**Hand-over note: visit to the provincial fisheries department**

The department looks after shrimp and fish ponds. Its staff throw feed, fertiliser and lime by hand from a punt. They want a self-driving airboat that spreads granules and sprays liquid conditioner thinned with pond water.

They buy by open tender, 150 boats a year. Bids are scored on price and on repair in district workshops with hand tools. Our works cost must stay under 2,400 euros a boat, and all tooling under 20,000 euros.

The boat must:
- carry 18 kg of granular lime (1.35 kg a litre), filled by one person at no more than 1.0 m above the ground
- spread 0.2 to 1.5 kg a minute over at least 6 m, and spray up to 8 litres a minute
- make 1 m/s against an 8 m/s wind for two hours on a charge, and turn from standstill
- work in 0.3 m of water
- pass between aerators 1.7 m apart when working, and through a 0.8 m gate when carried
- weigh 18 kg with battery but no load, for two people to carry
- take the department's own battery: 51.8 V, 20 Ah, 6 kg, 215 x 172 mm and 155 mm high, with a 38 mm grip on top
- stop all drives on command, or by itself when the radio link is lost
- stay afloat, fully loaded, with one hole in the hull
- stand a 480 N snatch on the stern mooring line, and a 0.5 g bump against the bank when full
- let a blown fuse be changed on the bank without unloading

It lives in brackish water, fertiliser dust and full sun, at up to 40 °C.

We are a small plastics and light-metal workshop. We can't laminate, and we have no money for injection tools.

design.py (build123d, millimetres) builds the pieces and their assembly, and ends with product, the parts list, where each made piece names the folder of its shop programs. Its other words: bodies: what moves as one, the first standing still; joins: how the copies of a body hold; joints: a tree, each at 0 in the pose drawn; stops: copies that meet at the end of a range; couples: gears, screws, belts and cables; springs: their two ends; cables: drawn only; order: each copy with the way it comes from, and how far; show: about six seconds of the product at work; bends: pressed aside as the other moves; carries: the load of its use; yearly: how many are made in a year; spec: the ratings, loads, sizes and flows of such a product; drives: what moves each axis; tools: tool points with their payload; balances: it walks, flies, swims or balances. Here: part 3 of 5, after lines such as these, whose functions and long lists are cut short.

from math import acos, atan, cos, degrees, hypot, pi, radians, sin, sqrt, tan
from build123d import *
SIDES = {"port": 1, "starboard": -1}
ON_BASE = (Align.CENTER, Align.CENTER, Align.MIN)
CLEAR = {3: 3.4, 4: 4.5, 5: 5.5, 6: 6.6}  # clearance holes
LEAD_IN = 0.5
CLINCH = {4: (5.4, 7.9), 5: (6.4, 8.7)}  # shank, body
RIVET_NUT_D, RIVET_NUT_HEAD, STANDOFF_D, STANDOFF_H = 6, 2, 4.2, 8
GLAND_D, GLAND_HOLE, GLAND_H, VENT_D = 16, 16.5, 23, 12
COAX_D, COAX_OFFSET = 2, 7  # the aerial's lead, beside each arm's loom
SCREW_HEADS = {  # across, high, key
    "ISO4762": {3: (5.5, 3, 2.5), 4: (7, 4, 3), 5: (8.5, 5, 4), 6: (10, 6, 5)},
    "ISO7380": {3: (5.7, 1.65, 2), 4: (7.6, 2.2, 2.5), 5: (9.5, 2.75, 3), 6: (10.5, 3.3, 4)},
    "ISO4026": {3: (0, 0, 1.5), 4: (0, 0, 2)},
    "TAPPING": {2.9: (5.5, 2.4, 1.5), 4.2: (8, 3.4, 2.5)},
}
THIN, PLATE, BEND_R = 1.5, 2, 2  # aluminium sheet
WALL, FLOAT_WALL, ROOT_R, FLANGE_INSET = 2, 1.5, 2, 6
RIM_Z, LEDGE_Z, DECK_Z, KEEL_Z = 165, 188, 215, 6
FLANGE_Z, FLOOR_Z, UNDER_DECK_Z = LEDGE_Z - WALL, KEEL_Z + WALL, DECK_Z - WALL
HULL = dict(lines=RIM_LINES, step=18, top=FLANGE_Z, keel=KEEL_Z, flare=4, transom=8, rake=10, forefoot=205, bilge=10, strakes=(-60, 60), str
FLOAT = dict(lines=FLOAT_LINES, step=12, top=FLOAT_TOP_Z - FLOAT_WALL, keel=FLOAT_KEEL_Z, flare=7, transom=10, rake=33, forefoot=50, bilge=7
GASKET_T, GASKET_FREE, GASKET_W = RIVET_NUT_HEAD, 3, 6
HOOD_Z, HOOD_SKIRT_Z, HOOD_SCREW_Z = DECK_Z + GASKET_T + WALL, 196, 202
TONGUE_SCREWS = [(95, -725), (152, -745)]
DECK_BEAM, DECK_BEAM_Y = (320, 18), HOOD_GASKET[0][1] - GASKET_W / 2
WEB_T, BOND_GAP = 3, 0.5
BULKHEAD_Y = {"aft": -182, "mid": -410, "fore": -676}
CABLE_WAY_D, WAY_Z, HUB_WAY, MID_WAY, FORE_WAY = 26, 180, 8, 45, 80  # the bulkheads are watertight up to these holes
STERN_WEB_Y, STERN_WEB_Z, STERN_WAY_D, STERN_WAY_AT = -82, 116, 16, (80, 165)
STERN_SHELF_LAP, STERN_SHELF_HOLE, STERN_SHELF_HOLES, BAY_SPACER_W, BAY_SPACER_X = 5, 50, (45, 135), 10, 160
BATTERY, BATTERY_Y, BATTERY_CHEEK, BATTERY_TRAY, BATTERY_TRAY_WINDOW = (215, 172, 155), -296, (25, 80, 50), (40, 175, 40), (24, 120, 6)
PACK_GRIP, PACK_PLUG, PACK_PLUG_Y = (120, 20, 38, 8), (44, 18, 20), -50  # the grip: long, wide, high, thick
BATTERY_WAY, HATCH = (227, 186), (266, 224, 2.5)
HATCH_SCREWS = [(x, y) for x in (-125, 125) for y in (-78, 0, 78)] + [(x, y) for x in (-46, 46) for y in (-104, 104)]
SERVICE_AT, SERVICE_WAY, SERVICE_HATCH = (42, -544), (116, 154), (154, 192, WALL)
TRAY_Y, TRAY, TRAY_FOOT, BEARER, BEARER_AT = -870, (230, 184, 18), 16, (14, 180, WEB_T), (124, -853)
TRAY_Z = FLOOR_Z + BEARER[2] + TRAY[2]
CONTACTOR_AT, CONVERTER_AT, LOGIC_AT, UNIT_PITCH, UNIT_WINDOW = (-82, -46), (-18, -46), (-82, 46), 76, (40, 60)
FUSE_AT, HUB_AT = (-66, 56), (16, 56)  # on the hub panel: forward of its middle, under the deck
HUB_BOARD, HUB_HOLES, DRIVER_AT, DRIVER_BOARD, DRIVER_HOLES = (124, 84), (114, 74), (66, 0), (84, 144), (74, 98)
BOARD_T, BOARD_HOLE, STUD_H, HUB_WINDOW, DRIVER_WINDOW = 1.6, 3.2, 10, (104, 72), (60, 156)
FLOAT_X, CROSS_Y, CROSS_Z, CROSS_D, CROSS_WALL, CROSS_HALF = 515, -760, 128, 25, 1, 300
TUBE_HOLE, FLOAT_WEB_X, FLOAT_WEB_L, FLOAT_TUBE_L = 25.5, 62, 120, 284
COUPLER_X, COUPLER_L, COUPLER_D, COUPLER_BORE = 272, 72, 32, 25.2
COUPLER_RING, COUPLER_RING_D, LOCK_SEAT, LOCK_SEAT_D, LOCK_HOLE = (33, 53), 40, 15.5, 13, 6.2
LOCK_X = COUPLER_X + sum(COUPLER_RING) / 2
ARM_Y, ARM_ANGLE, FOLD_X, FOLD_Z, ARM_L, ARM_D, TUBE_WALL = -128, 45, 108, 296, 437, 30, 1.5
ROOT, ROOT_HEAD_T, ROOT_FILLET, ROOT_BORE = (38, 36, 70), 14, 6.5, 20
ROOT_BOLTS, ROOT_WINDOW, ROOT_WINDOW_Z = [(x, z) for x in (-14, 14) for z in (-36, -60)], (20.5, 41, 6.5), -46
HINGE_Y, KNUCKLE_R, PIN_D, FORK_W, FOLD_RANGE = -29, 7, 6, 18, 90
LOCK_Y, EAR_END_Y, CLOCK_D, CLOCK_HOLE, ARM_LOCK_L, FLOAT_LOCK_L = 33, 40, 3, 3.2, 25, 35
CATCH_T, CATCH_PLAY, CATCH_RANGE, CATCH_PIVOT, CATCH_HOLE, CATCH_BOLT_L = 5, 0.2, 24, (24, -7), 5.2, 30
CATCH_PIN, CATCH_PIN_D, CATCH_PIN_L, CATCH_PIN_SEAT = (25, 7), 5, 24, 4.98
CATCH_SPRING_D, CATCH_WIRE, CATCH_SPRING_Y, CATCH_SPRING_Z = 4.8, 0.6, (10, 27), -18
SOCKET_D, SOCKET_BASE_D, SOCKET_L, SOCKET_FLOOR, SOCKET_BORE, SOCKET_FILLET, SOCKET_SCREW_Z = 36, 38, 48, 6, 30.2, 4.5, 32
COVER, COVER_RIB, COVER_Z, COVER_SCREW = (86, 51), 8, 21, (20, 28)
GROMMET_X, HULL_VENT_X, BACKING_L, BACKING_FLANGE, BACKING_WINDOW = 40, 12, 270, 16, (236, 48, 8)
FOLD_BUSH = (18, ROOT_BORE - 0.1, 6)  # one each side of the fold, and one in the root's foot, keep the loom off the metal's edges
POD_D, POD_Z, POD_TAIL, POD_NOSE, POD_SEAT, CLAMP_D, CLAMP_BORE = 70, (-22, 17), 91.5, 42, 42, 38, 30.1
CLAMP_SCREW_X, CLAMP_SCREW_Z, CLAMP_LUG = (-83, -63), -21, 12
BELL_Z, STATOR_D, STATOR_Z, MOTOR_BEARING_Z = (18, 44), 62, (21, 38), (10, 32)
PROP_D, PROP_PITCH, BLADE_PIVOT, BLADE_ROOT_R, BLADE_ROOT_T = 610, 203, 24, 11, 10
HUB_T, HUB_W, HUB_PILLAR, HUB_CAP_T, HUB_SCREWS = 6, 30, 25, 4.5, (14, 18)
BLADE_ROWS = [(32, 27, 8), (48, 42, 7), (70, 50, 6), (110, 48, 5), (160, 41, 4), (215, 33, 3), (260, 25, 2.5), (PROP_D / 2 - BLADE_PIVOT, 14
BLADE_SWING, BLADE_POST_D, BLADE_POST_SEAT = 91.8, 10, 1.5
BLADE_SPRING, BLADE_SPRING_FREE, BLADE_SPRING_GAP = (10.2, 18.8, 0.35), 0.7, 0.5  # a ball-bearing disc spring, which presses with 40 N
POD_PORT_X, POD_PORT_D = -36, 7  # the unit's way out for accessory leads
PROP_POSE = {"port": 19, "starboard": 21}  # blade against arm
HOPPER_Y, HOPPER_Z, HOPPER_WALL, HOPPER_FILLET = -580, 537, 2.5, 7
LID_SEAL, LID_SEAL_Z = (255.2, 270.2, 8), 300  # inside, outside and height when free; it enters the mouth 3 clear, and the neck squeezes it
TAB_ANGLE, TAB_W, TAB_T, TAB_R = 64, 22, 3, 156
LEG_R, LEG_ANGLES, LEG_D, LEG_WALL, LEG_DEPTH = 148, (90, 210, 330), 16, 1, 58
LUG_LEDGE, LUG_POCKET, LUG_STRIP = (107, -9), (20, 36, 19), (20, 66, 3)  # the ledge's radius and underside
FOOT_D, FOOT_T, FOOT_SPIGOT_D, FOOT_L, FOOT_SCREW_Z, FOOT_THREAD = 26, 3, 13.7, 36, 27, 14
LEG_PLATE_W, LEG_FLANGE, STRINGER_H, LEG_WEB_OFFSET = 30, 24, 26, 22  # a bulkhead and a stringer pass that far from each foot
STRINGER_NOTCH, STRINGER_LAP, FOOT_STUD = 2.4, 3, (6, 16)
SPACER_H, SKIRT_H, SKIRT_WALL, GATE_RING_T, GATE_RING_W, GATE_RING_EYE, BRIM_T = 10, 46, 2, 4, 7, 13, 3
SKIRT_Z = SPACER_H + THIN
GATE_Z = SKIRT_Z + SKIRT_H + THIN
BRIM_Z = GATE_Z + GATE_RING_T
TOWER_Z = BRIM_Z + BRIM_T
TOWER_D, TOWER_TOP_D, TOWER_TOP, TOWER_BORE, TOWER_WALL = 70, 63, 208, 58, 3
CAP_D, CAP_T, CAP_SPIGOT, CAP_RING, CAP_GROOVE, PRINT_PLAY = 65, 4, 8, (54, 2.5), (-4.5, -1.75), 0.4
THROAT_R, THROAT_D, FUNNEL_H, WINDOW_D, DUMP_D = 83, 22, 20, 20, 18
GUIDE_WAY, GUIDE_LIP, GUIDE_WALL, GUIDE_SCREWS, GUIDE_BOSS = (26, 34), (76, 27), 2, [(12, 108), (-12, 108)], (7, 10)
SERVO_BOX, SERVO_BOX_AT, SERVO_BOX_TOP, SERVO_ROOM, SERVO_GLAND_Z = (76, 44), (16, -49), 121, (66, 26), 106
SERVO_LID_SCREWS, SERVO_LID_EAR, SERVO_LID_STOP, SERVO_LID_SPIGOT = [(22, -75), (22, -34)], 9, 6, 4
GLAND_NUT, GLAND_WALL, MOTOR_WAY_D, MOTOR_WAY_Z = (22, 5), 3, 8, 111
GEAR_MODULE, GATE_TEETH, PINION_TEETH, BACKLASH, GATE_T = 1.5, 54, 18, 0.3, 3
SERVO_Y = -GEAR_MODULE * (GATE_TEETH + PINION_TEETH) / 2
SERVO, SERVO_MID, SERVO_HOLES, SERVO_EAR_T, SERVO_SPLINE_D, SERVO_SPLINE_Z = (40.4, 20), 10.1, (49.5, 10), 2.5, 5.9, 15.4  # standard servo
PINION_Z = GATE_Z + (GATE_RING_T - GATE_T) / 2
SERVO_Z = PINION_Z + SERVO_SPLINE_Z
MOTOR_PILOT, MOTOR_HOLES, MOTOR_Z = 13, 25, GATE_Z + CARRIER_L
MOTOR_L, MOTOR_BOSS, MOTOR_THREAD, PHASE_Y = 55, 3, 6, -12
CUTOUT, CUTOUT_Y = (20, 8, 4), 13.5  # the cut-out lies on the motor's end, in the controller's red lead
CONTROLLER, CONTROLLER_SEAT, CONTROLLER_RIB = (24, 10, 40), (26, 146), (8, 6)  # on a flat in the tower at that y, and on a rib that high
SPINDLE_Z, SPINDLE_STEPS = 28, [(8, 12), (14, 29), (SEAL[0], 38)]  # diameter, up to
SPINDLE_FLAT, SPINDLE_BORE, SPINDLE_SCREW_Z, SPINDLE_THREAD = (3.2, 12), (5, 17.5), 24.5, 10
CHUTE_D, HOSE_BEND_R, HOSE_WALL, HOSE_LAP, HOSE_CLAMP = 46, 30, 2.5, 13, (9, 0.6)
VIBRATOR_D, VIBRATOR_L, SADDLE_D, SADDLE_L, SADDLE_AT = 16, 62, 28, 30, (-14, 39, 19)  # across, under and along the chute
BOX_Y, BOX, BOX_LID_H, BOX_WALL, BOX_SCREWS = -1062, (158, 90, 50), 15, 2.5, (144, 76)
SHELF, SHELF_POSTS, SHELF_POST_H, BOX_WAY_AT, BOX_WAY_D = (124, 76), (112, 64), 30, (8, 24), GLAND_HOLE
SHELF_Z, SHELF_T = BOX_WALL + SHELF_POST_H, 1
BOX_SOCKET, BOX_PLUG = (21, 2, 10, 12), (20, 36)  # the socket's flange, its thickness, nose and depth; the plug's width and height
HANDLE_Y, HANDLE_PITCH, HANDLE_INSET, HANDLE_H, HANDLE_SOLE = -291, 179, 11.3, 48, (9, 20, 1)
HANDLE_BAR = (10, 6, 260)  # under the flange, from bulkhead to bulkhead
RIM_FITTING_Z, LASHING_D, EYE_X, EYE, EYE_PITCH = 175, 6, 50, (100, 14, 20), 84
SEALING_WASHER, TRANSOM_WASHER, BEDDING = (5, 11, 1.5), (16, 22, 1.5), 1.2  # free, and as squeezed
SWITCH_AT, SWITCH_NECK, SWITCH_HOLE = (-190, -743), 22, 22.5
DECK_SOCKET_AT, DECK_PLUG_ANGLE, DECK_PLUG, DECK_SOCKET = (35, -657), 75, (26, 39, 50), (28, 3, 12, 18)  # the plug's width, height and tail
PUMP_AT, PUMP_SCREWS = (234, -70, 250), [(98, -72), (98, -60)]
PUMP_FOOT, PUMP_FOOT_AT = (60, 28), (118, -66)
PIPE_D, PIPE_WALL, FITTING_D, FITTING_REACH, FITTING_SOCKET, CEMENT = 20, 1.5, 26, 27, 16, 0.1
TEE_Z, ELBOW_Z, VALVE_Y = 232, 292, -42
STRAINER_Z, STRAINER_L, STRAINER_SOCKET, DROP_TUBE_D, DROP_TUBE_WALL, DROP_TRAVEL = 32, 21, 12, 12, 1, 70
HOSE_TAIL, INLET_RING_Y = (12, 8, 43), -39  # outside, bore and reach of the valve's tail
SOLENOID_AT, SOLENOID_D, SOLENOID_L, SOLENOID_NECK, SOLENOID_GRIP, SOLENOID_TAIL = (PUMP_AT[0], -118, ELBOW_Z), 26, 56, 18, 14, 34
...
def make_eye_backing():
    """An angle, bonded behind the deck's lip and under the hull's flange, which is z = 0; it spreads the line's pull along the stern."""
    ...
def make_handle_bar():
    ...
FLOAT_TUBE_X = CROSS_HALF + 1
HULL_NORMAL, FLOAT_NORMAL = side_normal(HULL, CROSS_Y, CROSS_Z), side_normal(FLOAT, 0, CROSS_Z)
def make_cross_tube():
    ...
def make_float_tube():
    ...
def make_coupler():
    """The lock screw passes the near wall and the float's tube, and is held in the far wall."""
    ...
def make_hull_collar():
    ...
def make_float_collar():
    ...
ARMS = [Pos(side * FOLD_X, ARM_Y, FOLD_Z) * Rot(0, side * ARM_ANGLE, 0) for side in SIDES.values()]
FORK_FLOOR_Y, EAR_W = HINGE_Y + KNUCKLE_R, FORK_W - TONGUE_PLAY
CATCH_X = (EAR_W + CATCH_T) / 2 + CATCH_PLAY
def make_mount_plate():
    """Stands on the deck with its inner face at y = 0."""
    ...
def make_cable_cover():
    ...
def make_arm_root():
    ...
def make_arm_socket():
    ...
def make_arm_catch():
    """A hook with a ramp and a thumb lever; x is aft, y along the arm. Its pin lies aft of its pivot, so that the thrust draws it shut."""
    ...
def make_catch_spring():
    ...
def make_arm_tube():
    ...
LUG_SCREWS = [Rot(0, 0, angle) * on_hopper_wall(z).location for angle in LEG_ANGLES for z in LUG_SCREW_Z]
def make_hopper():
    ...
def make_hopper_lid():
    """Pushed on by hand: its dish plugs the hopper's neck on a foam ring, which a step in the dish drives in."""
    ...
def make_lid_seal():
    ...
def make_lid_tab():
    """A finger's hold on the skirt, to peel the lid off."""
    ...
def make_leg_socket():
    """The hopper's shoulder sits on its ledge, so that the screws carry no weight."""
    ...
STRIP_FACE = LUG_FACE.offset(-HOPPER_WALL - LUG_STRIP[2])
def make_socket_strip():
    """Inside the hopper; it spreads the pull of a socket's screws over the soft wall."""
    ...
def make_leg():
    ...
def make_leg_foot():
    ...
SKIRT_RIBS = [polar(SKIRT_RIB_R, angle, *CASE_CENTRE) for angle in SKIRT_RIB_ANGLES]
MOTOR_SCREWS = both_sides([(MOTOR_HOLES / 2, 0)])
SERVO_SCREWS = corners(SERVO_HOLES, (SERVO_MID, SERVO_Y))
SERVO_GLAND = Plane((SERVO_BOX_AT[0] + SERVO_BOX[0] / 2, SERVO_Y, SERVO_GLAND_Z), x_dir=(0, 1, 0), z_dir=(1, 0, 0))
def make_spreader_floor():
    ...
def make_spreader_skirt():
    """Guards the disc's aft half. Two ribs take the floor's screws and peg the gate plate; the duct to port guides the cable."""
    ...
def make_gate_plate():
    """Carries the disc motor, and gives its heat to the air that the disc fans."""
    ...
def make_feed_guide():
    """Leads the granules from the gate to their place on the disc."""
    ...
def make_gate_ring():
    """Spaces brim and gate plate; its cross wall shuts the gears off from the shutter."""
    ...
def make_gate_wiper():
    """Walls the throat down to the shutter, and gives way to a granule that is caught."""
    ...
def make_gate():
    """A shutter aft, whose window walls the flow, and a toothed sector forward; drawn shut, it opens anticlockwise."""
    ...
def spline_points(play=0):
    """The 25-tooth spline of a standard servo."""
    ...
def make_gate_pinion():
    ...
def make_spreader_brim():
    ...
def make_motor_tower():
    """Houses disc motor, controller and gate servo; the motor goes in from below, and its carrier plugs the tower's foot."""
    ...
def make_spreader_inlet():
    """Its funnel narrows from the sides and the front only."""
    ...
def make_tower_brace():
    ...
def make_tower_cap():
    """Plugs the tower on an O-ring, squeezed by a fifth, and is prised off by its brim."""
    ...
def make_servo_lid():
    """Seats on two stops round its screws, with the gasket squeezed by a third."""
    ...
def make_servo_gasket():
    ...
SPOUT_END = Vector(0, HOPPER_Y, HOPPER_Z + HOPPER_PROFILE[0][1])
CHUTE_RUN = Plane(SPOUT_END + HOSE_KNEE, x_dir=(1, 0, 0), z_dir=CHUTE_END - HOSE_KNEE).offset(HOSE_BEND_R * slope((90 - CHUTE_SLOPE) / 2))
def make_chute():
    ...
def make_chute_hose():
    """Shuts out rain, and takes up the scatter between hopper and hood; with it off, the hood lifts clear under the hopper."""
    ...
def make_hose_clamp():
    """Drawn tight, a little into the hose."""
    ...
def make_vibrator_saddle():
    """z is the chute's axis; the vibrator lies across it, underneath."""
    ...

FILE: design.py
def make_antenna_shelf():
    """Also the antenna's ground plane, and the receiver's sunshade."""
    with BuildPart() as shelf:
        pad(SHELF, 0, SHELF_T, radius=4)
        bore(CLEAR[3], 0, SHELF_T, corners(SHELF_POSTS))
        bore(BOX_WAY_D, 0, SHELF_T, [BOX_WAY_AT])
    return shelf.part


# ---------------------------------------------------------------- bought units

HUB_Z = BELL_Z[1]
BLADE_Z = HUB_Z + HUB_T + BLADE_ROOT_T / 2
HUB_CAP_Z = HUB_T + BLADE_ROOT_T + BLADE_SPRING_GAP
BLADE_POSTS = both_sides([(BLADE_PIVOT, 0)])


def make_motor_pod():
    """Controller housing and tube clamp; z is the thrust axis, the arm comes from -x."""
    with BuildPart() as pod:
        rod(POD_D, *POD_Z)
        fillet(rims(pod, POD_D, POD_Z[0]), 8)
        pad((44, 44), POD_Z[0] + 2, POD_Z[1] - 1, (-34, 0), 8)
        rod(CLAMP_D, -POD_TAIL, -POD_D / 2 - 2, plane=Plane.YZ)
        pad((30, CLAMP_LUG), CLAMP_SCREW_Z - 4, -ARM_D / 2, (sum(CLAMP_SCREW_X) / 2, 0))
        rod(28, POD_Z[1], STATOR_Z[1])
        bore(CLAMP_BORE, -POD_TAIL, -POD_SEAT, plane=Plane.YZ)
        bore(ROOT_BORE, -POD_SEAT, 0, plane=Plane.YZ)
        bore(POD_PORT_D, POD_Z[0], 0, [(POD_PORT_X, 0)])
        pad((POD_TAIL - POD_SEAT - 14, 1.5), 2 * POD_Z[0], 0, ((-POD_TAIL - POD_SEAT - 14) / 2, 0), mode=Mode.SUBTRACT)
        bore(3, -CLAMP_LUG, CLAMP_LUG, [(x, CLAMP_SCREW_Z) for x in CLAMP_SCREW_X], Plane.XZ)
        bore(CLEAR[3], 0, CLAMP_LUG, [(x, CLAMP_SCREW_Z) for x in CLAMP_SCREW_X], Plane.XZ)
        bore(POD_D - 10, POD_Z[0] + 6, MOTOR_BEARING_Z[0])
        bore(22, 0, STATOR_Z[1])
        with Locations(*[(0, y, POD_Z[0]) for y in range(-18, 19, 6)]):  # cooling fins
            Box(36, 3, 5, mode=Mode.SUBTRACT)
    return pod.part


def make_motor_controller():
    with BuildPart() as board:
        rod(POD_D - 12, 0, 5)
        rod(12, 5, 21, corners((24, 32)))
    return board.part


def make_motor_stator():
    with BuildPart() as stator:
        rod(STATOR_D, *STATOR_Z)
        bore(28, *STATOR_Z)
        with PolarLocations(STATOR_D / 2, 24):
            Box(18, 2, 2 * STATOR_Z[1], mode=Mode.SUBTRACT)
    return stator.part


def make_motor_bell():
    with BuildPart() as bell:
        rod(POD_D, *BELL_Z)
        chamfer(rims(bell, POD_D, BELL_Z[1]), 3)
        bore(STATOR_D + 1, BELL_Z[0], STATOR_Z[1] + 1)
        rod(10, MOTOR_BEARING_Z[0] - 2, BELL_Z[1])
        rod(13, MOTOR_BEARING_Z[0] - 2, MOTOR_BEARING_Z[0] - 0.05)
        rod(13, STATOR_Z[1] + 0.05, BELL_Z[1])
        bore(3, STATOR_Z[1], BELL_Z[1], corners(HUB_SCREWS))
    return bell.part


def make_motor_lamp():
    with BuildPart() as lamp:
        pad((20, 26), -16, 8, (POD_NOSE - 10, 0))
        fillet(lamp.edges(), 5)
        bore(POD_D, *POD_Z)
    return lamp.part


def make_aerial():
    """A stub aerial that lies across the pod's forward face."""
    with BuildPart() as aerial:
        pad((44, 8), 0, 6, radius=2)
        rod(4, 0, 66, [(0, 3)], Plane.YZ)
    return aerial.part


def hub_cheek(thickness):
    with BuildSketch() as cheek:
        SlotCenterToCenter(2 * BLADE_PIVOT - 8, HUB_W)
    extrude(cheek.sketch, amount=thickness)


def make_propeller_hub():
    """The blades turn on its plain posts, which the cap ties together; the screws only hold the cap home."""
    post = HUB_CAP_Z + BLADE_POST_SEAT
    with BuildPart() as hub:
        hub_cheek(HUB_T)
        pad((HUB_PILLAR, HUB_W), 0, HUB_CAP_Z)
        rod(BLADE_POST_D, 0, post, BLADE_POSTS)
        chamfer(rims(hub, BLADE_POST_D, post), 0.3)
        bore(5, HUB_T, post, BLADE_POSTS)
        bore(CLEAR[3], 0, HUB_CAP_Z, corners(HUB_SCREWS))
        bore(6.5, HUB_T - 1, HUB_CAP_Z, corners(HUB_SCREWS))
    return hub.part


def make_propeller_cap():
    with BuildPart() as cap:
        hub_cheek(HUB_CAP_T)
        chamfer(cap.faces().sort_by(Axis.Z)[-1].edges(), 1.5)
        bore(CLEAR[5], 0, HUB_CAP_T, BLADE_POSTS)
        bore(BLADE_POST_D + 0.03, 0, BLADE_POST_SEAT, BLADE_POSTS)
    return cap.part


def make_blade_washer():
    """Drawn free; its inner edge, at z = 0, bears on the cap."""
    inside, outside, thick = BLADE_SPRING
    with BuildPart() as washer:
        revolve(outline([(inside / 2, 0), (inside / 2, -thick), (outside / 2, -BLADE_SPRING_FREE), (outside / 2, thick - BLADE_SPRING_FREE)], plane=Plane.XZ), axis=Axis.Z)
    return washer.part


def make_blade(hand):
    """Along x from its pivot; a cambered section, twisted to a constant pitch."""
    neck = 2 * BLADE_ROOT_R - 2
    with BuildPart() as blade:
        for x, chord, thickness in [(neck - 2, neck, BLADE_ROOT_T - 2), *BLADE_ROWS]:
            twist = degrees(atan(PROP_PITCH / (2 * pi * (x + BLADE_PIVOT)))) * min(1, (x - neck + 2) / 30)
            with BuildSketch(Plane.YZ.offset(x) * Rot(0, 0, -hand * twist)):
                with BuildLine():
                    nose, tail = (hand * chord / 2, 0), (-hand * chord / 2, 0)
                    Spline(nose, (hand * chord / 4, -0.55 * thickness), (-hand * chord / 6, -0.45 * thickness), tail)
                    Spline(nose, (hand * chord / 4, 0.42 * thickness), (-hand * chord / 6, 0.25 * thickness), tail)
                make_face()
        loft()
        rod(2 * BLADE_ROOT_R, -BLADE_ROOT_T / 2, BLADE_ROOT_T / 2)
        pad((neck, 2 * BLADE_ROOT_R), -BLADE_ROOT_T / 2, BLADE_ROOT_T / 2, (neck / 2, 0))
        bore(BLADE_POST_D + 0.1, -BLADE_ROOT_T, BLADE_ROOT_T)
    return blade.part


def make_disc_motor():
    """The fixed can of an outrunner; the stator inside its rotor isn't drawn"""
    with BuildPart() as motor:
        rod(42, 0, MOTOR_L)
        rod(MOTOR_PILOT, -MOTOR_BOSS, MOTOR_L + MOTOR_BOSS)
        bore(3, 0, MOTOR_THREAD, MOTOR_SCREWS)
        bore(5.05, -MOTOR_BOSS, MOTOR_L + 1)
        bore(39, 8, MOTOR_L - 8)
    return motor.part


def make_disc_armature():
    with BuildPart() as armature:
        rod(4.98, -22, MOTOR_L + 0.9)
        rod(38, 8.1, MOTOR_L - 8.1)
        pad((2, 6), -22, -8, (3, 0), mode=Mode.SUBTRACT)
    return armature.part


def make_servo_case():
    """Hangs output down; the ears' far face is z = 0."""
    with BuildPart() as case:
        pad(SERVO, -10, 26.7, (SERVO_MID, 0), 1)
        pad((54.5, SERVO[1]), -SERVO_EAR_T, 0, (SERVO_MID, 0), 1.6)
        rod(13, -11.6, -10)
        bore(CLEAR[3], -SERVO_EAR_T, 0, corners(SERVO_HOLES, (SERVO_MID, 0)))
        bore(SERVO_SPLINE_D + 0.1, -11.6, -7.6)
    return case.part


def make_servo_output():
    with BuildPart() as output:
        rod(SERVO_SPLINE_D, GATE_T - SERVO_SPLINE_Z, -7.6)
        extrude(outline(spline_points(), plane=Plane.XY.offset(-SERVO_SPLINE_Z)), amount=GATE_T)
        bore(3, -SERVO_SPLINE_Z, 6.5 - SERVO_SPLINE_Z)
    return output.part


def make_shaft_seal():
    with BuildPart() as seal:
        revolve(outline([(8.5, 0), (9.1, 0.7), (9.1, 7), (7.5, 7), (7.5, 2), (6.1, 2), (6.3, 6.6), (5.6, 6.6), (4, 5), (5.5, 0)], plane=Plane.XZ), axis=Axis.Z)
    return seal.part


def make_vibrator():
    with BuildPart() as vibrator:
        rod(VIBRATOR_D, -VIBRATOR_L / 2, VIBRATOR_L / 2)
        fillet(vibrator.edges().filter_by(GeomType.CIRCLE), 5)
    return vibrator.part


def make_plug(d, length, head):
    with BuildPart() as plug:
        rod(d, -length, 0)
        chamfer(rims(plug, d, -length), LEAD_IN)
        rod(head, 0, 3)
    return plug.part


def make_pump():
    """x is its axis, the motor to -x; the inlet faces aft, the outlet to starboard, and both pipes push in on O-rings."""
    x, y, z = PUMP_AT
    inlet, outlet = [(0, TEE_Z - z)], [(BAR_Y - y, BAR_Z - z)]
    inlet_stop = -FITTING_STOP - NIPPLE_L - y
    with BuildPart() as pump:
        rod(60, -26, 18, plane=Plane.YZ)
        rod(50, -124, -26, plane=Plane.YZ)
        fillet(pump.edges().filter_by(GeomType.CIRCLE).group_by(Axis.X)[0] + pump.edges().filter_by(GeomType.CIRCLE).group_by(Axis.X)[-1], 4)
        pad(PUMP_FOOT, DECK_Z - z, DECK_Z - z + PLATE, (PUMP_FOOT_AT[0] - x, PUMP_FOOT_AT[1] - y), 4)
        pad((40, 20), DECK_Z - z, 0, (-100, 0))
        rod(FITTING_D, -inlet_stop - FITTING_SOCKET, 0, inlet, Plane.XZ)
        rod(BAR_D + 6, BAR_X[1] - x - 12, -14, outlet, Plane.YZ)
        bore(44, -22, 12, plane=Plane.YZ)
        bore(6.05, -118, 0, plane=Plane.YZ)
        bore(31, -110, -45, plane=Plane.YZ)
        bore(PIPE_D + CEMENT, -inlet_stop - FITTING_SOCKET, -inlet_stop, inlet, Plane.XZ)
        bore(14, -inlet_stop, 0, inlet, Plane.XZ)
        bore(PIPE_D + 2 * BEDDING, y - INLET_RING_Y - 1, y - INLET_RING_Y + 1, inlet, Plane.XZ)
        bore(BAR_D + CEMENT, BAR_X[1] - x - 12, BAR_X[1] - x, outlet, Plane.YZ)
        bore(BAR_D + 2 * BEDDING, BAR_RING_X - x - 1, BAR_RING_X - x + 1, outlet, Plane.YZ)
        bore(10, BAR_X[1] - x, -16, outlet, Plane.YZ)
        bore(5, y - BAR_Y, 0, [(-18, BAR_Z - z)], Plane.XZ)
        bore(CLEAR[5], DECK_Z - z, DECK_Z - z + PLATE, [(sx - x, sy - y) for sx, sy in PUMP_SCREWS])
    return pump.part


def make_impeller():
    with BuildPart() as impeller:
        rod(6, -117.9, 8)
        rod(30, -109.9, -45.1)
        rod(42, -21, -19)
        with Locations((0, 0, -20)):
            with PolarLocations(11, 6):
                Box(19, 2, 28, align=ON_BASE)
    return impeller.part


def make_pipe_fitting(ways):
    """A solvent-weld tee or elbow, with a socket along each way."""
    with BuildPart() as fitting:
        Sphere(FITTING_D / 2 + 1)
        for way in ways:
            rod(FITTING_D, 4, FITTING_REACH, plane=Plane((0, 0, 0), z_dir=way))
        Sphere(PIPE_D / 2 - 0.5, mode=Mode.SUBTRACT)
        for way in ways:
            bore(PIPE_D - 2 * PIPE_WALL, 3, FITTING_REACH, plane=Plane((0, 0, 0), z_dir=way))
            bore(PIPE_D + CEMENT, FITTING_STOP, FITTING_REACH, plane=Plane((0, 0, 0), z_dir=way))
    return fitting.part

def make_strainer():
    """A slotted cup on the drop tube's end, which is z = 0."""
    with BuildPart() as strainer:
        rod(FITTING_D, -STRAINER_L, STRAINER_SOCKET)
        bore(DROP_TUBE_D + CEMENT, 0, STRAINER_SOCKET)
        bore(DROP_TUBE_D - 2 * DROP_TUBE_WALL, -WALL, 0)
        bore(PIPE_D - 2 * PIPE_WALL, WALL - STRAINER_L, -WALL)
        with Locations((0, 0, -STRAINER_L / 2)):
            with PolarLocations(PIPE_D / 2, 18):
                Box(8, 1, STRAINER_L - 5, mode=Mode.SUBTRACT)
    return strainer.part


def make_valve_body():
    """A spigot aft, into the elbow, and a plain tail forward, into the solenoid valve."""
    half, (tail_d, tail_bore, reach) = -VALVE_Y - FITTING_REACH, HOSE_TAIL
    with BuildPart() as valve:
        rod(28, -half, half, plane=Plane.XZ)
        rod(PIPE_D, -half - FITTING_SOCKET, 0, plane=Plane.XZ)
        rod(tail_d, 0, reach, plane=Plane.XZ)
        rod(22, 0, 18)
        bore(tail_bore, -reach, reach, plane=Plane.XZ)
        bore(16.1, -9, 18)
    return valve.part


def make_valve_handle():
    with BuildPart() as handle:
        rod(16, -9, 22)
        pad((38, 10), 20, 28, radius=4)
        bore(9, -10, 10, plane=Plane.YZ)
    return handle.part


SOLENOID_TAIL_Z = SEAT_Z - SEAT_ROOM[1] / 2


def make_solenoid_valve():
    """It hangs coil down, with a solvent socket aft and a barbed tail forward for the tank's hose; its spring isn't drawn"""
    tail_d, tail_bore, reach = HOSE_TAIL
    stop, tail = VALVE_Y - reach - SOLENOID_AT[1], [(0, SOLENOID_TAIL_Z)]
    with BuildPart() as valve:
        rod(SOLENOID_D, -SOLENOID_L, -SOLENOID_NECK / 3)
        fillet(valve.edges().filter_by(GeomType.CIRCLE), 2)
        rod(SOLENOID_NECK, -stop - SOLENOID_GRIP, SOLENOID_NECK / 2, plane=Plane.XZ)
        rod(tail_d, 0, SOLENOID_TAIL, tail, Plane.XZ)
        with Locations(*[Plane.XZ.location * Pos(0, SOLENOID_TAIL_Z, SOLENOID_TAIL - 7 * k) for k in (1, 2)]):
            Cone(tail_d / 2 + 1, tail_d / 2, 6, align=ON_BASE)
        bore(tail_d + CEMENT, -stop - SOLENOID_GRIP, -stop, plane=Plane.XZ)
        bore(tail_bore, -stop, SEAT_D, plane=Plane.XZ)
        bore(SEAT_D, SEAT_Z, 0)
        bore(SEAT_ROOM[0], SEAT_Z - SEAT_ROOM[1], SEAT_Z)
        bore(tail_bore, 0, SOLENOID_TAIL, tail, Plane.XZ)
        bore(PLUNGER_D + 0.1, SEAT_Z - PLUNGER_L - PLUNGER_LIFT, SEAT_Z)
    return valve.part


def make_solenoid_plunger():
    with BuildPart() as plunger:
        rod(PLUNGER_D, SEAT_Z - PLUNGER_L, SEAT_Z)
    return plunger.part


def make_handle():
    """Its soles stand on the flat of the ledge, over the bar."""
    half, sole = HANDLE_PITCH / 2, HANDLE_SOLE[2]
    with BuildPart() as handle:
        extrude(outline([*both_sides([(half + 12, 0), (half + 10, HANDLE_H / 2), (half - 2, HANDLE_H)]), *both_sides([(10 - half, 0), (14 - half, HANDLE_H - 10)])], plane=Plane.YZ), amount=10, both=True)
        fillet(handle.edges().filter_by(Axis.X).filter_by(lambda e: e.center().Z > 1), 10)
        fillet(handle.edges().filter_by(lambda e: abs(e.center().X) > 9 and e.center().Z > 1), 3)
        for y in (half, -half):
            pad(HANDLE_SOLE, -sole, 0, (0, y), 2)
            bore(5, -sole, 12, [(0, y)])
    return handle.part


def make_stern_eye():
    length, width, height = EYE
    with BuildPart() as eye:
        extrude(bent_strip(both_sides([(length / 2, WEB_T / 2), (length / 3, WEB_T / 2), (length / 4, height)]), WEB_T, Plane.XZ), amount=width / 2, both=True)
        bore(CLEAR[4], 0, WEB_T, EYE_SCREWS)
    return eye.part


def make_panel_socket(neck, size):
    """Its flange lies on the panel; its contacts aren't drawn"""
    flange_d, flange_t, nose, depth = size
    with BuildPart() as socket:
        rod(neck, -depth, nose)
        rod(flange_d, 0, flange_t)
        bore(neck - 6, 0, nose)
    return socket.part


def make_box_plug():
    (d, height), (_, flange_t, nose, _) = BOX_PLUG, BOX_SOCKET
    with BuildPart() as plug:
        rod(d, flange_t, height / 2)
        rod(d - 6, height / 2, height)
        bore(GLAND_D, flange_t, nose + 1)
    return plug.part


def socket_cap(height):
    """Screws on a deck socket's nose."""
    _, flange_t, nose, _ = DECK_SOCKET
    rod(DECK_PLUG[0], flange_t, height)
    bore(SWITCH_NECK, flange_t, nose + 1)


def make_deck_plug():
    """An elbow; its coupling ring is drawn as part of it"""
    d, height, tail = DECK_PLUG
    with BuildPart() as plug:
        socket_cap(height / 2)
        rod(d - 6, height / 2, height + 10)
        fillet(rims(plug, d - 6, height + 10), 6)
        rod(d - 10, 0, tail, [(0, height)], Plane.YZ)
    return plug.part


def make_charge_cap():
    top = DECK_SOCKET[2] + WEB_T
    with BuildPart() as cap:
        socket_cap(top)
        chamfer(rims(cap, DECK_PLUG[0], top), 1)
    return cap.part


def make_isolator():
    """Hangs under the deck by its threaded neck."""
    with BuildPart() as switch:
        rod(36, -WALL - 32, -WALL)
        rod(SWITCH_NECK, -WALL, 14)
        rod(8, -WALL - 44, -WALL - 32, [(0, -10), (0, 10)])
        bore(12.1, -16, 14)
        # bayonet: the key comes out only when it is off
        bore(17, -16, -12.9)
        pad((3.4, 8.4), -16, 14, (0, 4.2), mode=Mode.SUBTRACT)
    return switch.part


def make_isolator_key():
    with BuildPart() as key:
        rod(12, -16, 16)
        pad((8, 3), -16, -13, (4, 0))
        rod(20, 14.5, 26)
        pad((52, 12), 22, 34, radius=5)
    return key.part


def make_gland():
    with BuildPart() as gland:
        rod(GLAND_D, -8, 0)
        rod(18, 0, GLAND_H)
        fillet(rims(gland, 18, GLAND_H), 3)
        hexagon(19, 0, 5.5)
        hexagon(19, 6.5, 15)
        bore(10, -8, GLAND_H)
    return gland.part


def make_water_probe():
    with BuildPart() as probe:
        rod(12, -50, 26)
        fillet(rims(probe, 12, 26), 4)
        rod(GLAND_D, -10, 0)
        hexagon(22, 0, 5)
    return probe.part


def make_drain_plug():
    with BuildPart() as plug:
        rod(GLAND_D, -10, 0)
        hexagon(22, 0, 5)
    return plug.part


def make_grommet(hole, cable_d, coax=False):
    with BuildPart() as grommet:
        rod(hole, -WALL, 0)
        rod(hole + 5, 0, THIN)
        rod(hole + 2.5, -WALL - THIN, -WALL)
        bore(cable_d, -WALL - THIN, THIN)
        if coax:
            bore(COAX_D, -WALL - THIN, THIN, [(0, COAX_OFFSET)])
    return grommet.part


def make_fold_bush():
    with BuildPart() as bush:
        add(make_ring(*FOLD_BUSH))
        fillet(rims(bush, FOLD_BUSH[0], 0) + rims(bush, FOLD_BUSH[0], FOLD_BUSH[2]), LEAD_IN)
    return bush.part


def make_o_ring(inside, cord):
    with BuildPart() as ring:
        Torus((inside + cord) / 2, cord / 2)
    return ring.part


def make_battery():
    """With a grip to lift it by, and keyed plugs for load and charger."""
    (length, width, height, bar), top = PACK_GRIP, BATTERY[2]
    with BuildPart() as battery:
        pad(BATTERY, 0, top)
        fillet(battery.edges(), 4)
        for end in (1, -1):
            pad(PACK_PLUG, top, top + PACK_PLUG[2], (MID_WAY, end * PACK_PLUG_Y), 3)
        pad((length, width), top, top + height, radius=3)
        pad((length - 2 * bar, width), top, top + height - bar, mode=Mode.SUBTRACT)
    return battery.part


def make_flanged_unit(size, studs):
    """Fuse holder, contactor or converter: a body on a base with two ears, its terminals on top."""
    with BuildPart() as unit:
        pad((22, UNIT_PITCH + 12), 0, 3, radius=4)
        pad(size, 0, size[2], radius=min(size[0] / 2 - 1, size[2] / 3))
        rod(6, size[2], size[2] + 8, [(0, studs / 2), (0, -studs / 2)])
        bore(CLEAR[4], 0, 3, unit_screws((0, 0)))
    return unit.part


def make_box_half(height, screw_hole, floor_holes):
    with BuildPart() as half:
        pad(BOX, 0, height, radius=6)
        pad([side - 2 * BOX_WALL for side in BOX], BOX_WALL, height, radius=4, mode=Mode.SUBTRACT)
        rod(11, 0, height, corners(BOX_SCREWS))
        bore(screw_hole, height - BOX_LID_H, height, corners(BOX_SCREWS))
        if floor_holes:
            bore(CLEAR[3], 0, BOX_WALL, corners(SHELF_POSTS))
            bore(BOX_WAY_D, 0, BOX_WALL, [BOX_WAY_AT])
    return half.part


def make_camera():
    with BuildPart() as camera:
        pad((29, 22), 0, 26, radius=2)
        rod(10, 0, 19, [(0, 20.5)], Plane.XZ)
    return camera.part


def make_screw(standard, d, length):
    """The origin is under the head, the shank points to -z."""
    head, height, key = SCREW_HEADS[standard][d]
    with BuildPart() as screw:
        rod(d, -length, 0)
        if head:
            rod(head, 0, height)
            fillet(rims(screw, head, height), height * (0.1 if standard == "ISO4762" else 0.7))
        hexagon(key, height - d / 2.5, height, Mode.SUBTRACT)
    return screw.part


def make_lock_screw(length):
    with BuildPart() as screw:
        rod(6, -length, 0)
        rod(12, 0, 10)
        rod(24, 10, 15)
        with PolarLocations(12, 24):
            Box(1, 1, 30, rotation=(0, 0, 45), mode=Mode.SUBTRACT)
    return screw.part


def make_pin(d, length):
    with BuildPart() as pin:
        rod(d, 0, length)
    return pin.part


def make_nut(d, flats, height, collar=0):
    with BuildPart() as nut:
        hexagon(flats, 0, height)
        if collar:
            rod(flats - 0.5, 0, collar)
        bore(d, 0, max(height, collar))
    return nut.part


def make_clinch_nut(d):
    shank, body = CLINCH[d]
    with BuildPart() as nut:
        rod(shank, -0.9, 0)
        rod(body, 0, 2)
        bore(d, -0.9, 2)
    return nut.part


def make_rivet_nut(head):
    """Closed at its end, so that no water follows the screw."""
    with BuildPart() as nut:
        rod(RIVET_NUT_D, -13, 0)
        rod(9, 0, head)
        bore(4, -11.5, head)
    return nut.part


def make_ring(inside, outside, width):
    return tube(outside, (outside - inside) / 2, width)


# ---------------------------------------------------------------- places

FLIP = Rot(180, 0, 0)


def facing(origin, way, x_dir=None):
    return Plane(origin, x_dir=x_dir, z_dir=way).location


def spots(points, z, frame=Pos(), turn=Pos()):
    return [frame * Pos(x, y, z) * turn for x, y in points]


def each(frames, *places):
    return [frame * place for frame in frames for place in places]


def collar_place(origin, normal, axis):
    return facing(origin, normal, Vector(axis) - normal * normal.dot(Vector(axis)))


FLOATS = [Pos(side * FLOAT_X, CROSS_Y) for side in SIDES.values()]
OUTRIGGERS = [facing((0, CROSS_Y, CROSS_Z), (side, 0, 0), (0, 0, -1)) for side in SIDES.values()]
MOTORS = each(ARMS, facing((0, 0, ARM_L), (0, 1, 0), (0, 0, 1)))
PROPS = [motor * Rot(0, 0, angle) for motor, angle in zip(MOTORS, PROP_POSE.values())]
BLADES = each(PROPS, *[Rot(0, 0, angle) * Pos(BLADE_PIVOT, 0, BLADE_Z) for angle in (0, 180)])
MOUNT_PLATES = each([Pos(0, ARM_Y, DECK_Z)], *[Rot(0, 0, angle) * Pos(0, ROOT[1] / 2) for angle in (0, 180)])
HOPPER = Pos(0, HOPPER_Y, HOPPER_Z)
FEET = [Pos(x, y, DECK_Z) * Rot(0, 0, angle) for (x, y), angle in zip(LEG_SPOTS, LEG_ANGLES)]
ON_TRAY, IN_BOX, IN_BAY = Pos(0, TRAY_Y, TRAY_Z), Pos(0, BOX_Y, HOOD_Z), Pos(0, BATTERY_Y)
ON_PANEL = facing((WALL / 2 - LEG_WEB_OFFSET, STRINGER_Y, UNDER_DECK_Z), (1, 0, 0), (0, -1, 0))
ON_HUB, ON_DRIVER = ON_PANEL * Pos(*HUB_AT, STANDOFF_H - THIN), ON_TRAY * Pos(*DRIVER_AT, STANDOFF_H - THIN)
UNDER_BOX, CUTOUT_PLACE = IN_BOX * Pos(*BOX_WAY_AT, -WALL) * FLIP, SPREADER * Pos(0, CUTOUT_Y, MOTOR_Z + MOTOR_L)
CONTROLLER_PLACE = SPREADER * Pos(0, CONTROLLER_SEAT[0] - CONTROLLER[1] / 2, CONTROLLER_SEAT[1])
SPINDLE = SPREADER * Pos(0, 0, SPINDLE_Z)
SADDLE = CHUTE_RUN.offset(SADDLE_AT[2]).location
PROBE, DRAIN = each(WET_HOLES, Pos(0, 0, BEDDING))
GLAND, ON_DECK_SOCKET = SPREADER * SERVO_GLAND.location, Pos(*DECK_SOCKET_AT, DECK_Z) * Rot(0, 0, DECK_PLUG_ANGLE)
ON_LEDGE, ON_INTAKE = Pos(*HANDLE_AT, LEDGE_Z) * Rot(0, 0, HANDLE_YAW), Pos(PUMP_AT[0], 0)
LUGS = [HOPPER * Rot(0, 0, angle) for angle in LEG_ANGLES]
LEG_BACKINGS = [Pos(*spot, UNDER_DECK_Z) * Rot(0, 0, turn) for spot, turn in zip(LEG_SPOTS, (90, -90, 180))]
AERIALS = [motor * facing((-10, 0, POD_Z[0]), (0, 0, -1), (0, -side, 0)) for motor, side in zip(MOTORS, SIDES.values())]
HOOD_FIXINGS = [plane.location for plane in hood_screw_planes()] + spots(both_sides(TONGUE_SCREWS), DECK_Z)
SERVICE_NUTS, ALONG_X = spots(SERVICE_FIXINGS, DECK_Z), Plane.YZ.location


def beside_ears(x, spot, sense=1):
    """On each arm, that far toward its upper side, and facing that way or, with sense -1, the other."""
    return [arm * facing((-side * x, *spot), (-side * sense, 0, 0)) for arm, side in zip(ARMS, SIDES.values())]


PLACES = {
    "Hull collar": [collar_place((side * side_x(HULL, CROSS_Y, CROSS_Z, -CEMENT / 2), CROSS_Y, CROSS_Z), Vector(side * HULL_NORMAL.X, HULL_NORMAL.Y, HULL_NORMAL.Z), (side, 0, 0)) for side in SIDES.values()],
    "Float collar": [collar_place((side * (FLOAT_X - side_x(FLOAT, 0, CROSS_Z, -CEMENT)), CROSS_Y, CROSS_Z), Vector(-side * FLOAT_NORMAL.X, FLOAT_NORMAL.Y, FLOAT_NORMAL.Z), (-side, 0, 0)) for side in SIDES.values()],
    "Rivet nut": spots(HATCH_SCREWS, DECK_Z, IN_BAY) + HOOD_FIXINGS + SERVICE_NUTS,
    "Cover screw": spots(HATCH_SCREWS, DECK_Z + RIVET_NUT_HEAD + HATCH[2], IN_BAY) + each(HOOD_FIXINGS + SERVICE_NUTS, Pos(0, 0, RIVET_NUT_HEAD + WALL)),
    "Arm lock screw": each(ARMS, Pos(0, LOCK_Y, 2 * KNUCKLE_R)),
    "Float lock screw": each(OUTRIGGERS, Pos(LOCK_SEAT, 0, LOCK_X) * ALONG_X),
    "Root bolt": each(ARMS, *[facing((x, -ROOT[1] / 2 - PLATE, z), (0, -1, 0)) for x, z in ROOT_BOLTS]),
    "Lock nut": [
        *each(ARMS, *[facing((x, ROOT[1] / 2 + PLATE, z), (0, 1, 0)) for x, z in ROOT_BOLTS]),
        *spots(BRIM_SCREWS, GATE_Z - THIN, SPREADER, FLIP),
        *spots(STAY_SCREWS, LEDGE_Z + BEDDING + THIN),
    ],
    "Side screw": SIDE_SCREWS,
    "Cleat nut": each(CLEATS, *spots(CLEAT_SCREWS, -THIN, turn=FLIP)),
    "Hose clamp": [Pos(SPOUT_END) * Pos(0, 0, HOSE_LAP / 2), CHUTE_RUN.offset(HOSE_LAP / 2).location],
    "Hinge bolt": beside_ears(ROOT[0] / 2, (HINGE_Y, KNUCKLE_R)),
    "Hinge nut": beside_ears(-ROOT[0] / 2, (HINGE_Y, KNUCKLE_R), -1),
    "Arm catch": [arm * Pos(-side * CATCH_X - CATCH_T / 2) * ALONG_X for arm, side in zip(ARMS, SIDES.values())],
    "Catch spring": [arm * facing((-side * CATCH_X, CATCH_SPRING_Y[0], CATCH_SPRING_Z), (0, 1, 0)) for arm, side in zip(ARMS, SIDES.values())],
    "Catch pin": beside_ears(-EAR_W / 2, CATCH_PIN),
    "Catch bolt": beside_ears(CATCH_X + CATCH_T / 2, CATCH_PIVOT),
    "Catch nut": beside_ears(-EAR_W / 2, CATCH_PIVOT, -1),
    "Clock screw": each(ARMS, facing((0, -SOCKET_D / 2, SOCKET_SCREW_Z), (0, -1, 0))),
    "Set screw": [SPINDLE * Pos(7, 0, SPINDLE_SCREW_Z) * ALONG_X],
    "Clamp screw": each(MOTORS, *[facing((x, -CLAMP_LUG / 2, CLAMP_SCREW_Z), (0, -1, 0)) for x in CLAMP_SCREW_X]),
    "Tapping screw": [
        *each(MOUNT_PLATES, *[facing((x, PLATE, z), (0, 1, 0)) for x, z in both_sides([COVER_SCREW])]),
        *spots(SERVO_SCREWS, SERVO_Z, SPREADER),
        *spots(GUIDE_SCREWS, GATE_Z, SPREADER),
        *spots(SKIRT_RIBS, SPACER_H, SPREADER, FLIP),
    ],
    "Socket screw": each(each([HOPPER], *LUG_SCREWS), Pos(0, 0, -HOPPER_WALL - LUG_STRIP[2]) * FLIP),
    "Short screw": each(FEET, Pos(LEG_D / 2, 0, FOOT_SCREW_Z) * ALONG_X) + spots(UNIT_SCREWS, 3, ON_TRAY) + spots(FUSE_SCREWS, 3, ON_PANEL),
    "Board screw": spots(corners(DRIVER_HOLES), BOARD_T, ON_DRIVER) + spots(corners(HUB_HOLES), BOARD_T, ON_HUB) + spots(corners(SHELF_POSTS), SHELF_Z + SHELF_T, IN_BOX) + [SPREADER * Pos(0, SERVO_Y, PINION_Z) * FLIP],
    "Gland nut": each(WET_HOLES, Pos(0, 0, -WALL) * FLIP) + [GLAND * Pos(0, 0, -GLAND_WALL) * FLIP * Rot(0, 0, 30), IN_BOX * Pos(*BOX_WAY_AT, BOX_WALL)],
}

if __name__ == "__main__":

    def at(places, piece):
        return [place * piece for place in places]

    assembly = Compound(
        children=[
            make_hull(),  # Hull-1
            make_deck(),  # Deck-1
            make_hood(),  # Hood-1
            Pos(0, 0, DECK_Z) * make_hood_gasket(),  # Hood gasket-1
            IN_BAY * Pos(0, 0, DECK_Z + RIVET_NUT_HEAD) * make_battery_hatch(),  # Battery hatch-1
            IN_BAY * Pos(0, 0, DECK_Z) * make_hatch_gasket(),  # Hatch gasket-1
            Pos(*SERVICE_AT, DECK_Z + RIVET_NUT_HEAD) * make_service_hatch(),  # Service hatch-1
            Pos(*SERVICE_AT, DECK_Z) * make_service_gasket(),  # Service gasket-1
            *at(PLACES["Rivet nut"], make_rivet_nut(RIVET_NUT_HEAD)),  # Rivet nut
            *at(PLACES["Cover screw"], make_screw("ISO7380", 4, 12)),  # Cover screw
            Pos(0, BULKHEAD_Y["aft"] + WALL / 2) * Rot(90, 0, 0) * make_aft_bulkhead(),  # Aft bulkhead-1
            Pos(0, BULKHEAD_Y["mid"] + WALL / 2) * Rot(90, 0, 0) * make_mid_bulkhead(),  # Mid bulkhead-1
            Pos(0, BULKHEAD_Y["fore"] + WALL / 2) * Rot(90, 0, 0) * make_fore_bulkhead(),  # Fore bulkhead-1
            Pos(0, STERN_WEB_Y + WALL / 2) * Rot(90, 0, 0) * make_stern_web(),  # Stern web-1
            Pos(0, 0, STERN_WEB_Z - THIN) * make_stern_shelf(),  # Stern shelf-1
            *at(spots(both_sides([(BAY_SPACER_X, BATTERY_Y)]), FLOOR_Z), make_bay_spacer()),  # Bay spacer
            *at(CLEATS, make_side_cleat()),  # Side cleat
            *at(PLACES["Cleat nut"], make_clinch_nut(4)),  # Cleat nut
            *at(PLACES["Side screw"], make_screw("ISO7380", 4, 8)),  # Side screw
            Pos(0, DECK_BEAM_Y + WALL / 2, UNDER_DECK_Z - DECK_BEAM[1] / 2) * Rot(90, 0, 0) * make_deck_beam(),  # Deck beam-1
            ON_LEDGE * Pos(0, 0, HANDLE_SOLE[2]) * make_handle(),  # Handle-1
            ON_LEDGE * Pos(0, HANDLE_BAR[2] / 2, -2 * WALL - HANDLE_BAR[1] / 2) * Rot(90, 0, 0) * make_handle_bar(),  # Handle bar-1
            *at(spots(HANDLE_SCREWS, FLANGE_Z - WALL - HANDLE_BAR[1], turn=FLIP), make_screw("ISO4762", 5, 20)),  # Handle screw
            STERN_EYE.location * make_stern_eye(),  # Stern eye-1
            EYE_HEEL * make_eye_backing(),  # Eye backing-1
            *at(EYE_NUTS, make_clinch_nut(4)),  # Eye nut
            *at(spots(EYE_SCREWS, WEB_T, STERN_EYE.location), make_screw("ISO7380", 4, 12)),  # Eye screw
            *at(spots(STAY_SCREWS, LEDGE_Z), make_ring(*SEALING_WASHER)),  # Sealing washer
            *at(WET_HOLES, make_ring(*TRANSOM_WASHER)),  # Transom washer
            DRAIN * make_drain_plug(),  # Drain plug-1
            PROBE * make_water_probe(),  # Water probe-1
            # outriggers
            OUTRIGGERS[0] * Pos(0, 0, -CROSS_HALF) * make_cross_tube(),  # Cross tube-1
            *at(PLACES["Hull collar"], make_hull_collar()),  # Hull collar
            *at(each(OUTRIGGERS, Pos(0, 0, COUPLER_X)), make_coupler()),  # Coupler
            *at(each(OUTRIGGERS, Pos(0, 0, FLOAT_TUBE_X)), make_float_tube()),  # Float tube
            *at(each(OUTRIGGERS, Pos(0, 0, FLOAT_TUBE_X + FLOAT_TUBE_L)), make_plug(CROSS_D - 2 * CROSS_WALL - CEMENT, 13, CROSS_D)),  # Tube plug
            *at(PLACES["Float collar"], make_float_collar()),  # Float collar
            FLOATS[0] * make_port_float(),  # Port float-1
            FLOATS[1] * make_starboard_float(),  # Starboard float-1
            *at(FLOATS, make_float_lid()),  # Float lid
            *at([Pos(side * (FLOAT_X + FLOAT_WEB_X) - WALL / 2, CROSS_Y) * ALONG_X for side in SIDES.values()], make_float_web()),  # Float web
            *at(PLACES["Float lock screw"], make_lock_screw(FLOAT_LOCK_L)),  # Float lock screw
            # arms
            Pos(0, 0, UNDER_DECK_Z) * make_mount_backing(),  # Mount backing-1
            Pos(0, 0, UNDER_DECK_Z - PLATE) * make_pump_backing(),  # Pump backing-1
            *at(spots(MOUNT_SCREWS + PUMP_SCREWS, UNDER_DECK_Z - PLATE, turn=FLIP), make_clinch_nut(5)),  # Backing nut
            *at(spots(MOUNT_SCREWS + PUMP_SCREWS, DECK_Z + PLATE), make_screw("ISO7380", 5, 10)),  # Mount screw
            *at(MOUNT_PLATES, make_mount_plate()),  # Mount plate
            Pos(0, ARM_Y, DECK_Z + COVER_Z) * make_cable_cover(),  # Cable cover-1
            *at(ARMS, make_arm_root()),  # Arm root
            *at(PLACES["Root bolt"], make_screw("ISO4762", 4, 50)),  # Root bolt
            *at(ARMS, make_arm_socket()),  # Arm socket
            *at(each(ARMS, Pos(0, 0, -ROOT[2]), FLIP, Pos()), make_fold_bush()),  # Fold bush
            *at(PLACES["Hinge bolt"], make_screw("ISO4762", PIN_D, 45)),  # Hinge bolt
            *at(PLACES["Hinge nut"], make_nut(PIN_D, 10, 5.2, 7)),  # Hinge nut
            *at(PLACES["Arm lock screw"], make_screw("ISO4762", 6, ARM_LOCK_L)),  # Arm lock screw
            *at(PLACES["Arm catch"], make_arm_catch()),  # Arm catch
            *at(PLACES["Catch spring"], make_catch_spring()),  # Catch spring
            *at(PLACES["Catch pin"], make_pin(CATCH_PIN_D, CATCH_PIN_L)),  # Catch pin
            *at(PLACES["Catch bolt"], make_screw("ISO4762", 5, CATCH_BOLT_L)),  # Catch bolt
            *at(PLACES["Catch nut"], make_nut(5, 8, 4.7, 6.2)),  # Catch nut
            *at(PLACES["Clock screw"], make_screw("ISO4026", CLOCK_D, 5)),  # Clock screw
            *at(each(ARMS, Pos(0, 0, SOCKET_FLOOR)), make_arm_tube()),  # Arm tube
            *at(MOTORS, make_motor_pod()),  # Motor pod
            *at(each(MOTORS, Pos(0, 0, POD_Z[0] + 6)), make_motor_controller()),  # Motor controller
            *at(MOTORS, make_motor_stator()),  # Motor stator
            *at(each(MOTORS, *[Pos(0, 0, z) for z in MOTOR_BEARING_Z]), make_ring(10.03, 22, 6)),  # Motor bearing
            *at(PROPS, make_motor_bell()),  # Motor bell
            MOTORS[0] * make_motor_lamp(),  # Port lamp-1
            MOTORS[1] * make_motor_lamp(),  # Starboard lamp-1
            *at(PLACES["Clamp screw"], make_screw("ISO4762", 3, 12)),  # Clamp screw
            *at(AERIALS, make_aerial()),  # Aerial
            *at(each(PROPS, Pos(0, 0, HUB_Z)), make_propeller_hub()),  # Propeller hub

            *at(each(PROPS, *spots(corners(HUB_SCREWS), HUB_Z + HUB_T - 1)), make_screw("ISO4762", 3, 10)),  # Hub screw
            *at(BLADES[:2], make_blade(1)),  # Port blade
            *at(BLADES[2:], make_blade(-1)),  # Starboard blade
            *at(each(BLADES, Pos(0, 0, BLADE_ROOT_T / 2 + BLADE_SPRING_GAP)), make_blade_washer()),  # Blade washer
            *at(each(PROPS, Pos(0, 0, HUB_Z + HUB_CAP_Z)), make_propeller_cap()),  # Propeller cap
            *at(each(PROPS, *spots(BLADE_POSTS, HUB_Z + HUB_CAP_Z + HUB_CAP_T)), make_screw("ISO7380", 5, 12)),  # Blade screw
            # hopper
            *at(LEG_BACKINGS, make_leg_backing()),  # Leg backing
            *at([Pos(side * STRINGER_X - WALL / 2, STRINGER_Y, UNDER_DECK_Z - STRINGER_H / 2) * ALONG_X for side in (-1, 1)], make_leg_stringer()),  # Leg stringer
            *at(spots(LEG_SPOTS, UNDER_DECK_Z - PLATE), make_pin(*FOOT_STUD)),  # Foot stud
            *at(FEET, make_leg_foot()),  # Leg foot
            *at(each(FEET, Pos(0, 0, FOOT_T)), make_leg()),  # Leg
            *at(LUGS, make_leg_socket()),  # Leg socket
            *at(each(LUGS, STRIP_FACE.location), make_socket_strip()),  # Socket strip
            *at(PLACES["Socket screw"], make_screw("TAPPING", 4.2, 19)),  # Socket screw
            HOPPER * make_hopper(),  # Hopper-1
            HOPPER * make_hopper_lid(),  # Hopper lid-1
            HOPPER * Pos(0, 0, LID_SEAL_Z) * make_lid_seal(),  # Lid seal-1
            HOPPER * Rot(0, 0, TAB_ANGLE) * make_lid_tab(),  # Lid tab-1
            CHUTE_RUN.location * make_chute(),  # Chute-1
            Pos(SPOUT_END) * make_chute_hose(),  # Chute hose-1
            *at(PLACES["Hose clamp"], make_hose_clamp()),  # Hose clamp
            SADDLE * make_vibrator_saddle(),  # Vibrator saddle-1
            SADDLE * Pos(SADDLE_AT[0], -SADDLE_AT[1]) * ALONG_X * make_vibrator(),  # Vibrator-1
            # spreader
            *at(spots(CASE_BOLTS, 0, SPREADER), make_rivet_nut(SPACER_H)),  # Spacer
            SPREADER * Pos(0, 0, SPACER_H) * make_spreader_floor(),  # Spreader floor-1
            SPREADER * Pos(0, 0, SKIRT_Z) * make_spreader_skirt(),  # Spreader skirt-1
            SPREADER * Pos(0, 0, GATE_Z - THIN) * make_gate_plate(),  # Gate plate-1
            SPREADER * Pos(0, 0, GATE_Z) * make_gate_ring(),  # Gate ring-1
            SPREADER * Pos(0, 0, GATE_Z) * make_gate(),  # Gate-1
            SPREADER * Pos(0, THROAT_R, GATE_Z + GATE_T) * make_gate_wiper(),  # Gate wiper-1
            SPREADER * make_feed_guide(),  # Feed guide-1
            SPREADER * Pos(0, SERVO_Y, PINION_Z) * make_gate_pinion(),  # Gate pinion-1
            SPREADER * Pos(0, 0, BRIM_Z) * make_spreader_brim(),  # Spreader brim-1
            SPREADER * make_motor_tower(),  # Motor tower-1
            SPREADER * make_spreader_inlet(),  # Spreader inlet-1
            SPREADER * make_tower_brace(),  # Tower brace-1
            *at(spots(CASE_BOLTS, TOWER_Z, SPREADER), make_screw("ISO4762", 4, 75)),  # Case bolt
            *at(spots(BRIM_SCREWS, TOWER_Z, SPREADER), make_screw("ISO7380", 4, 16)),  # Brim screw
            SPREADER * Pos(0, SERVO_Y, SERVO_Z) * make_servo_case(),  # Servo case-1
            SPREADER * Pos(0, SERVO_Y, SERVO_Z) * make_servo_output(),  # Servo output-1
            SPREADER * Pos(0, 0, SERVO_BOX_TOP) * make_servo_gasket(),  # Servo gasket-1
            SPREADER * Pos(0, 0, SERVO_BOX_TOP + GASKET_T) * make_servo_lid(),  # Servo lid-1
            *at(spots(SERVO_LID_SCREWS, SERVO_BOX_TOP + GASKET_T + WEB_T, SPREADER), make_screw("TAPPING", 2.9, 13)),  # Servo lid screw
            SPREADER * Pos(0, 0, TOWER_TOP) * make_tower_cap(),  # Tower cap-1
            SPREADER * Pos(0, 0, TOWER_TOP + sum(CAP_GROOVE) / 2) * make_o_ring(*CAP_RING),  # Cap ring-1
            *at([SPREADER * Pos(0, 0, TOWER_TOP + CAP_T), Pos(HULL_VENT_X, ARM_Y, DECK_Z)], make_plug(VENT_D - 2 * CEMENT, 7, 20)),  # Vent
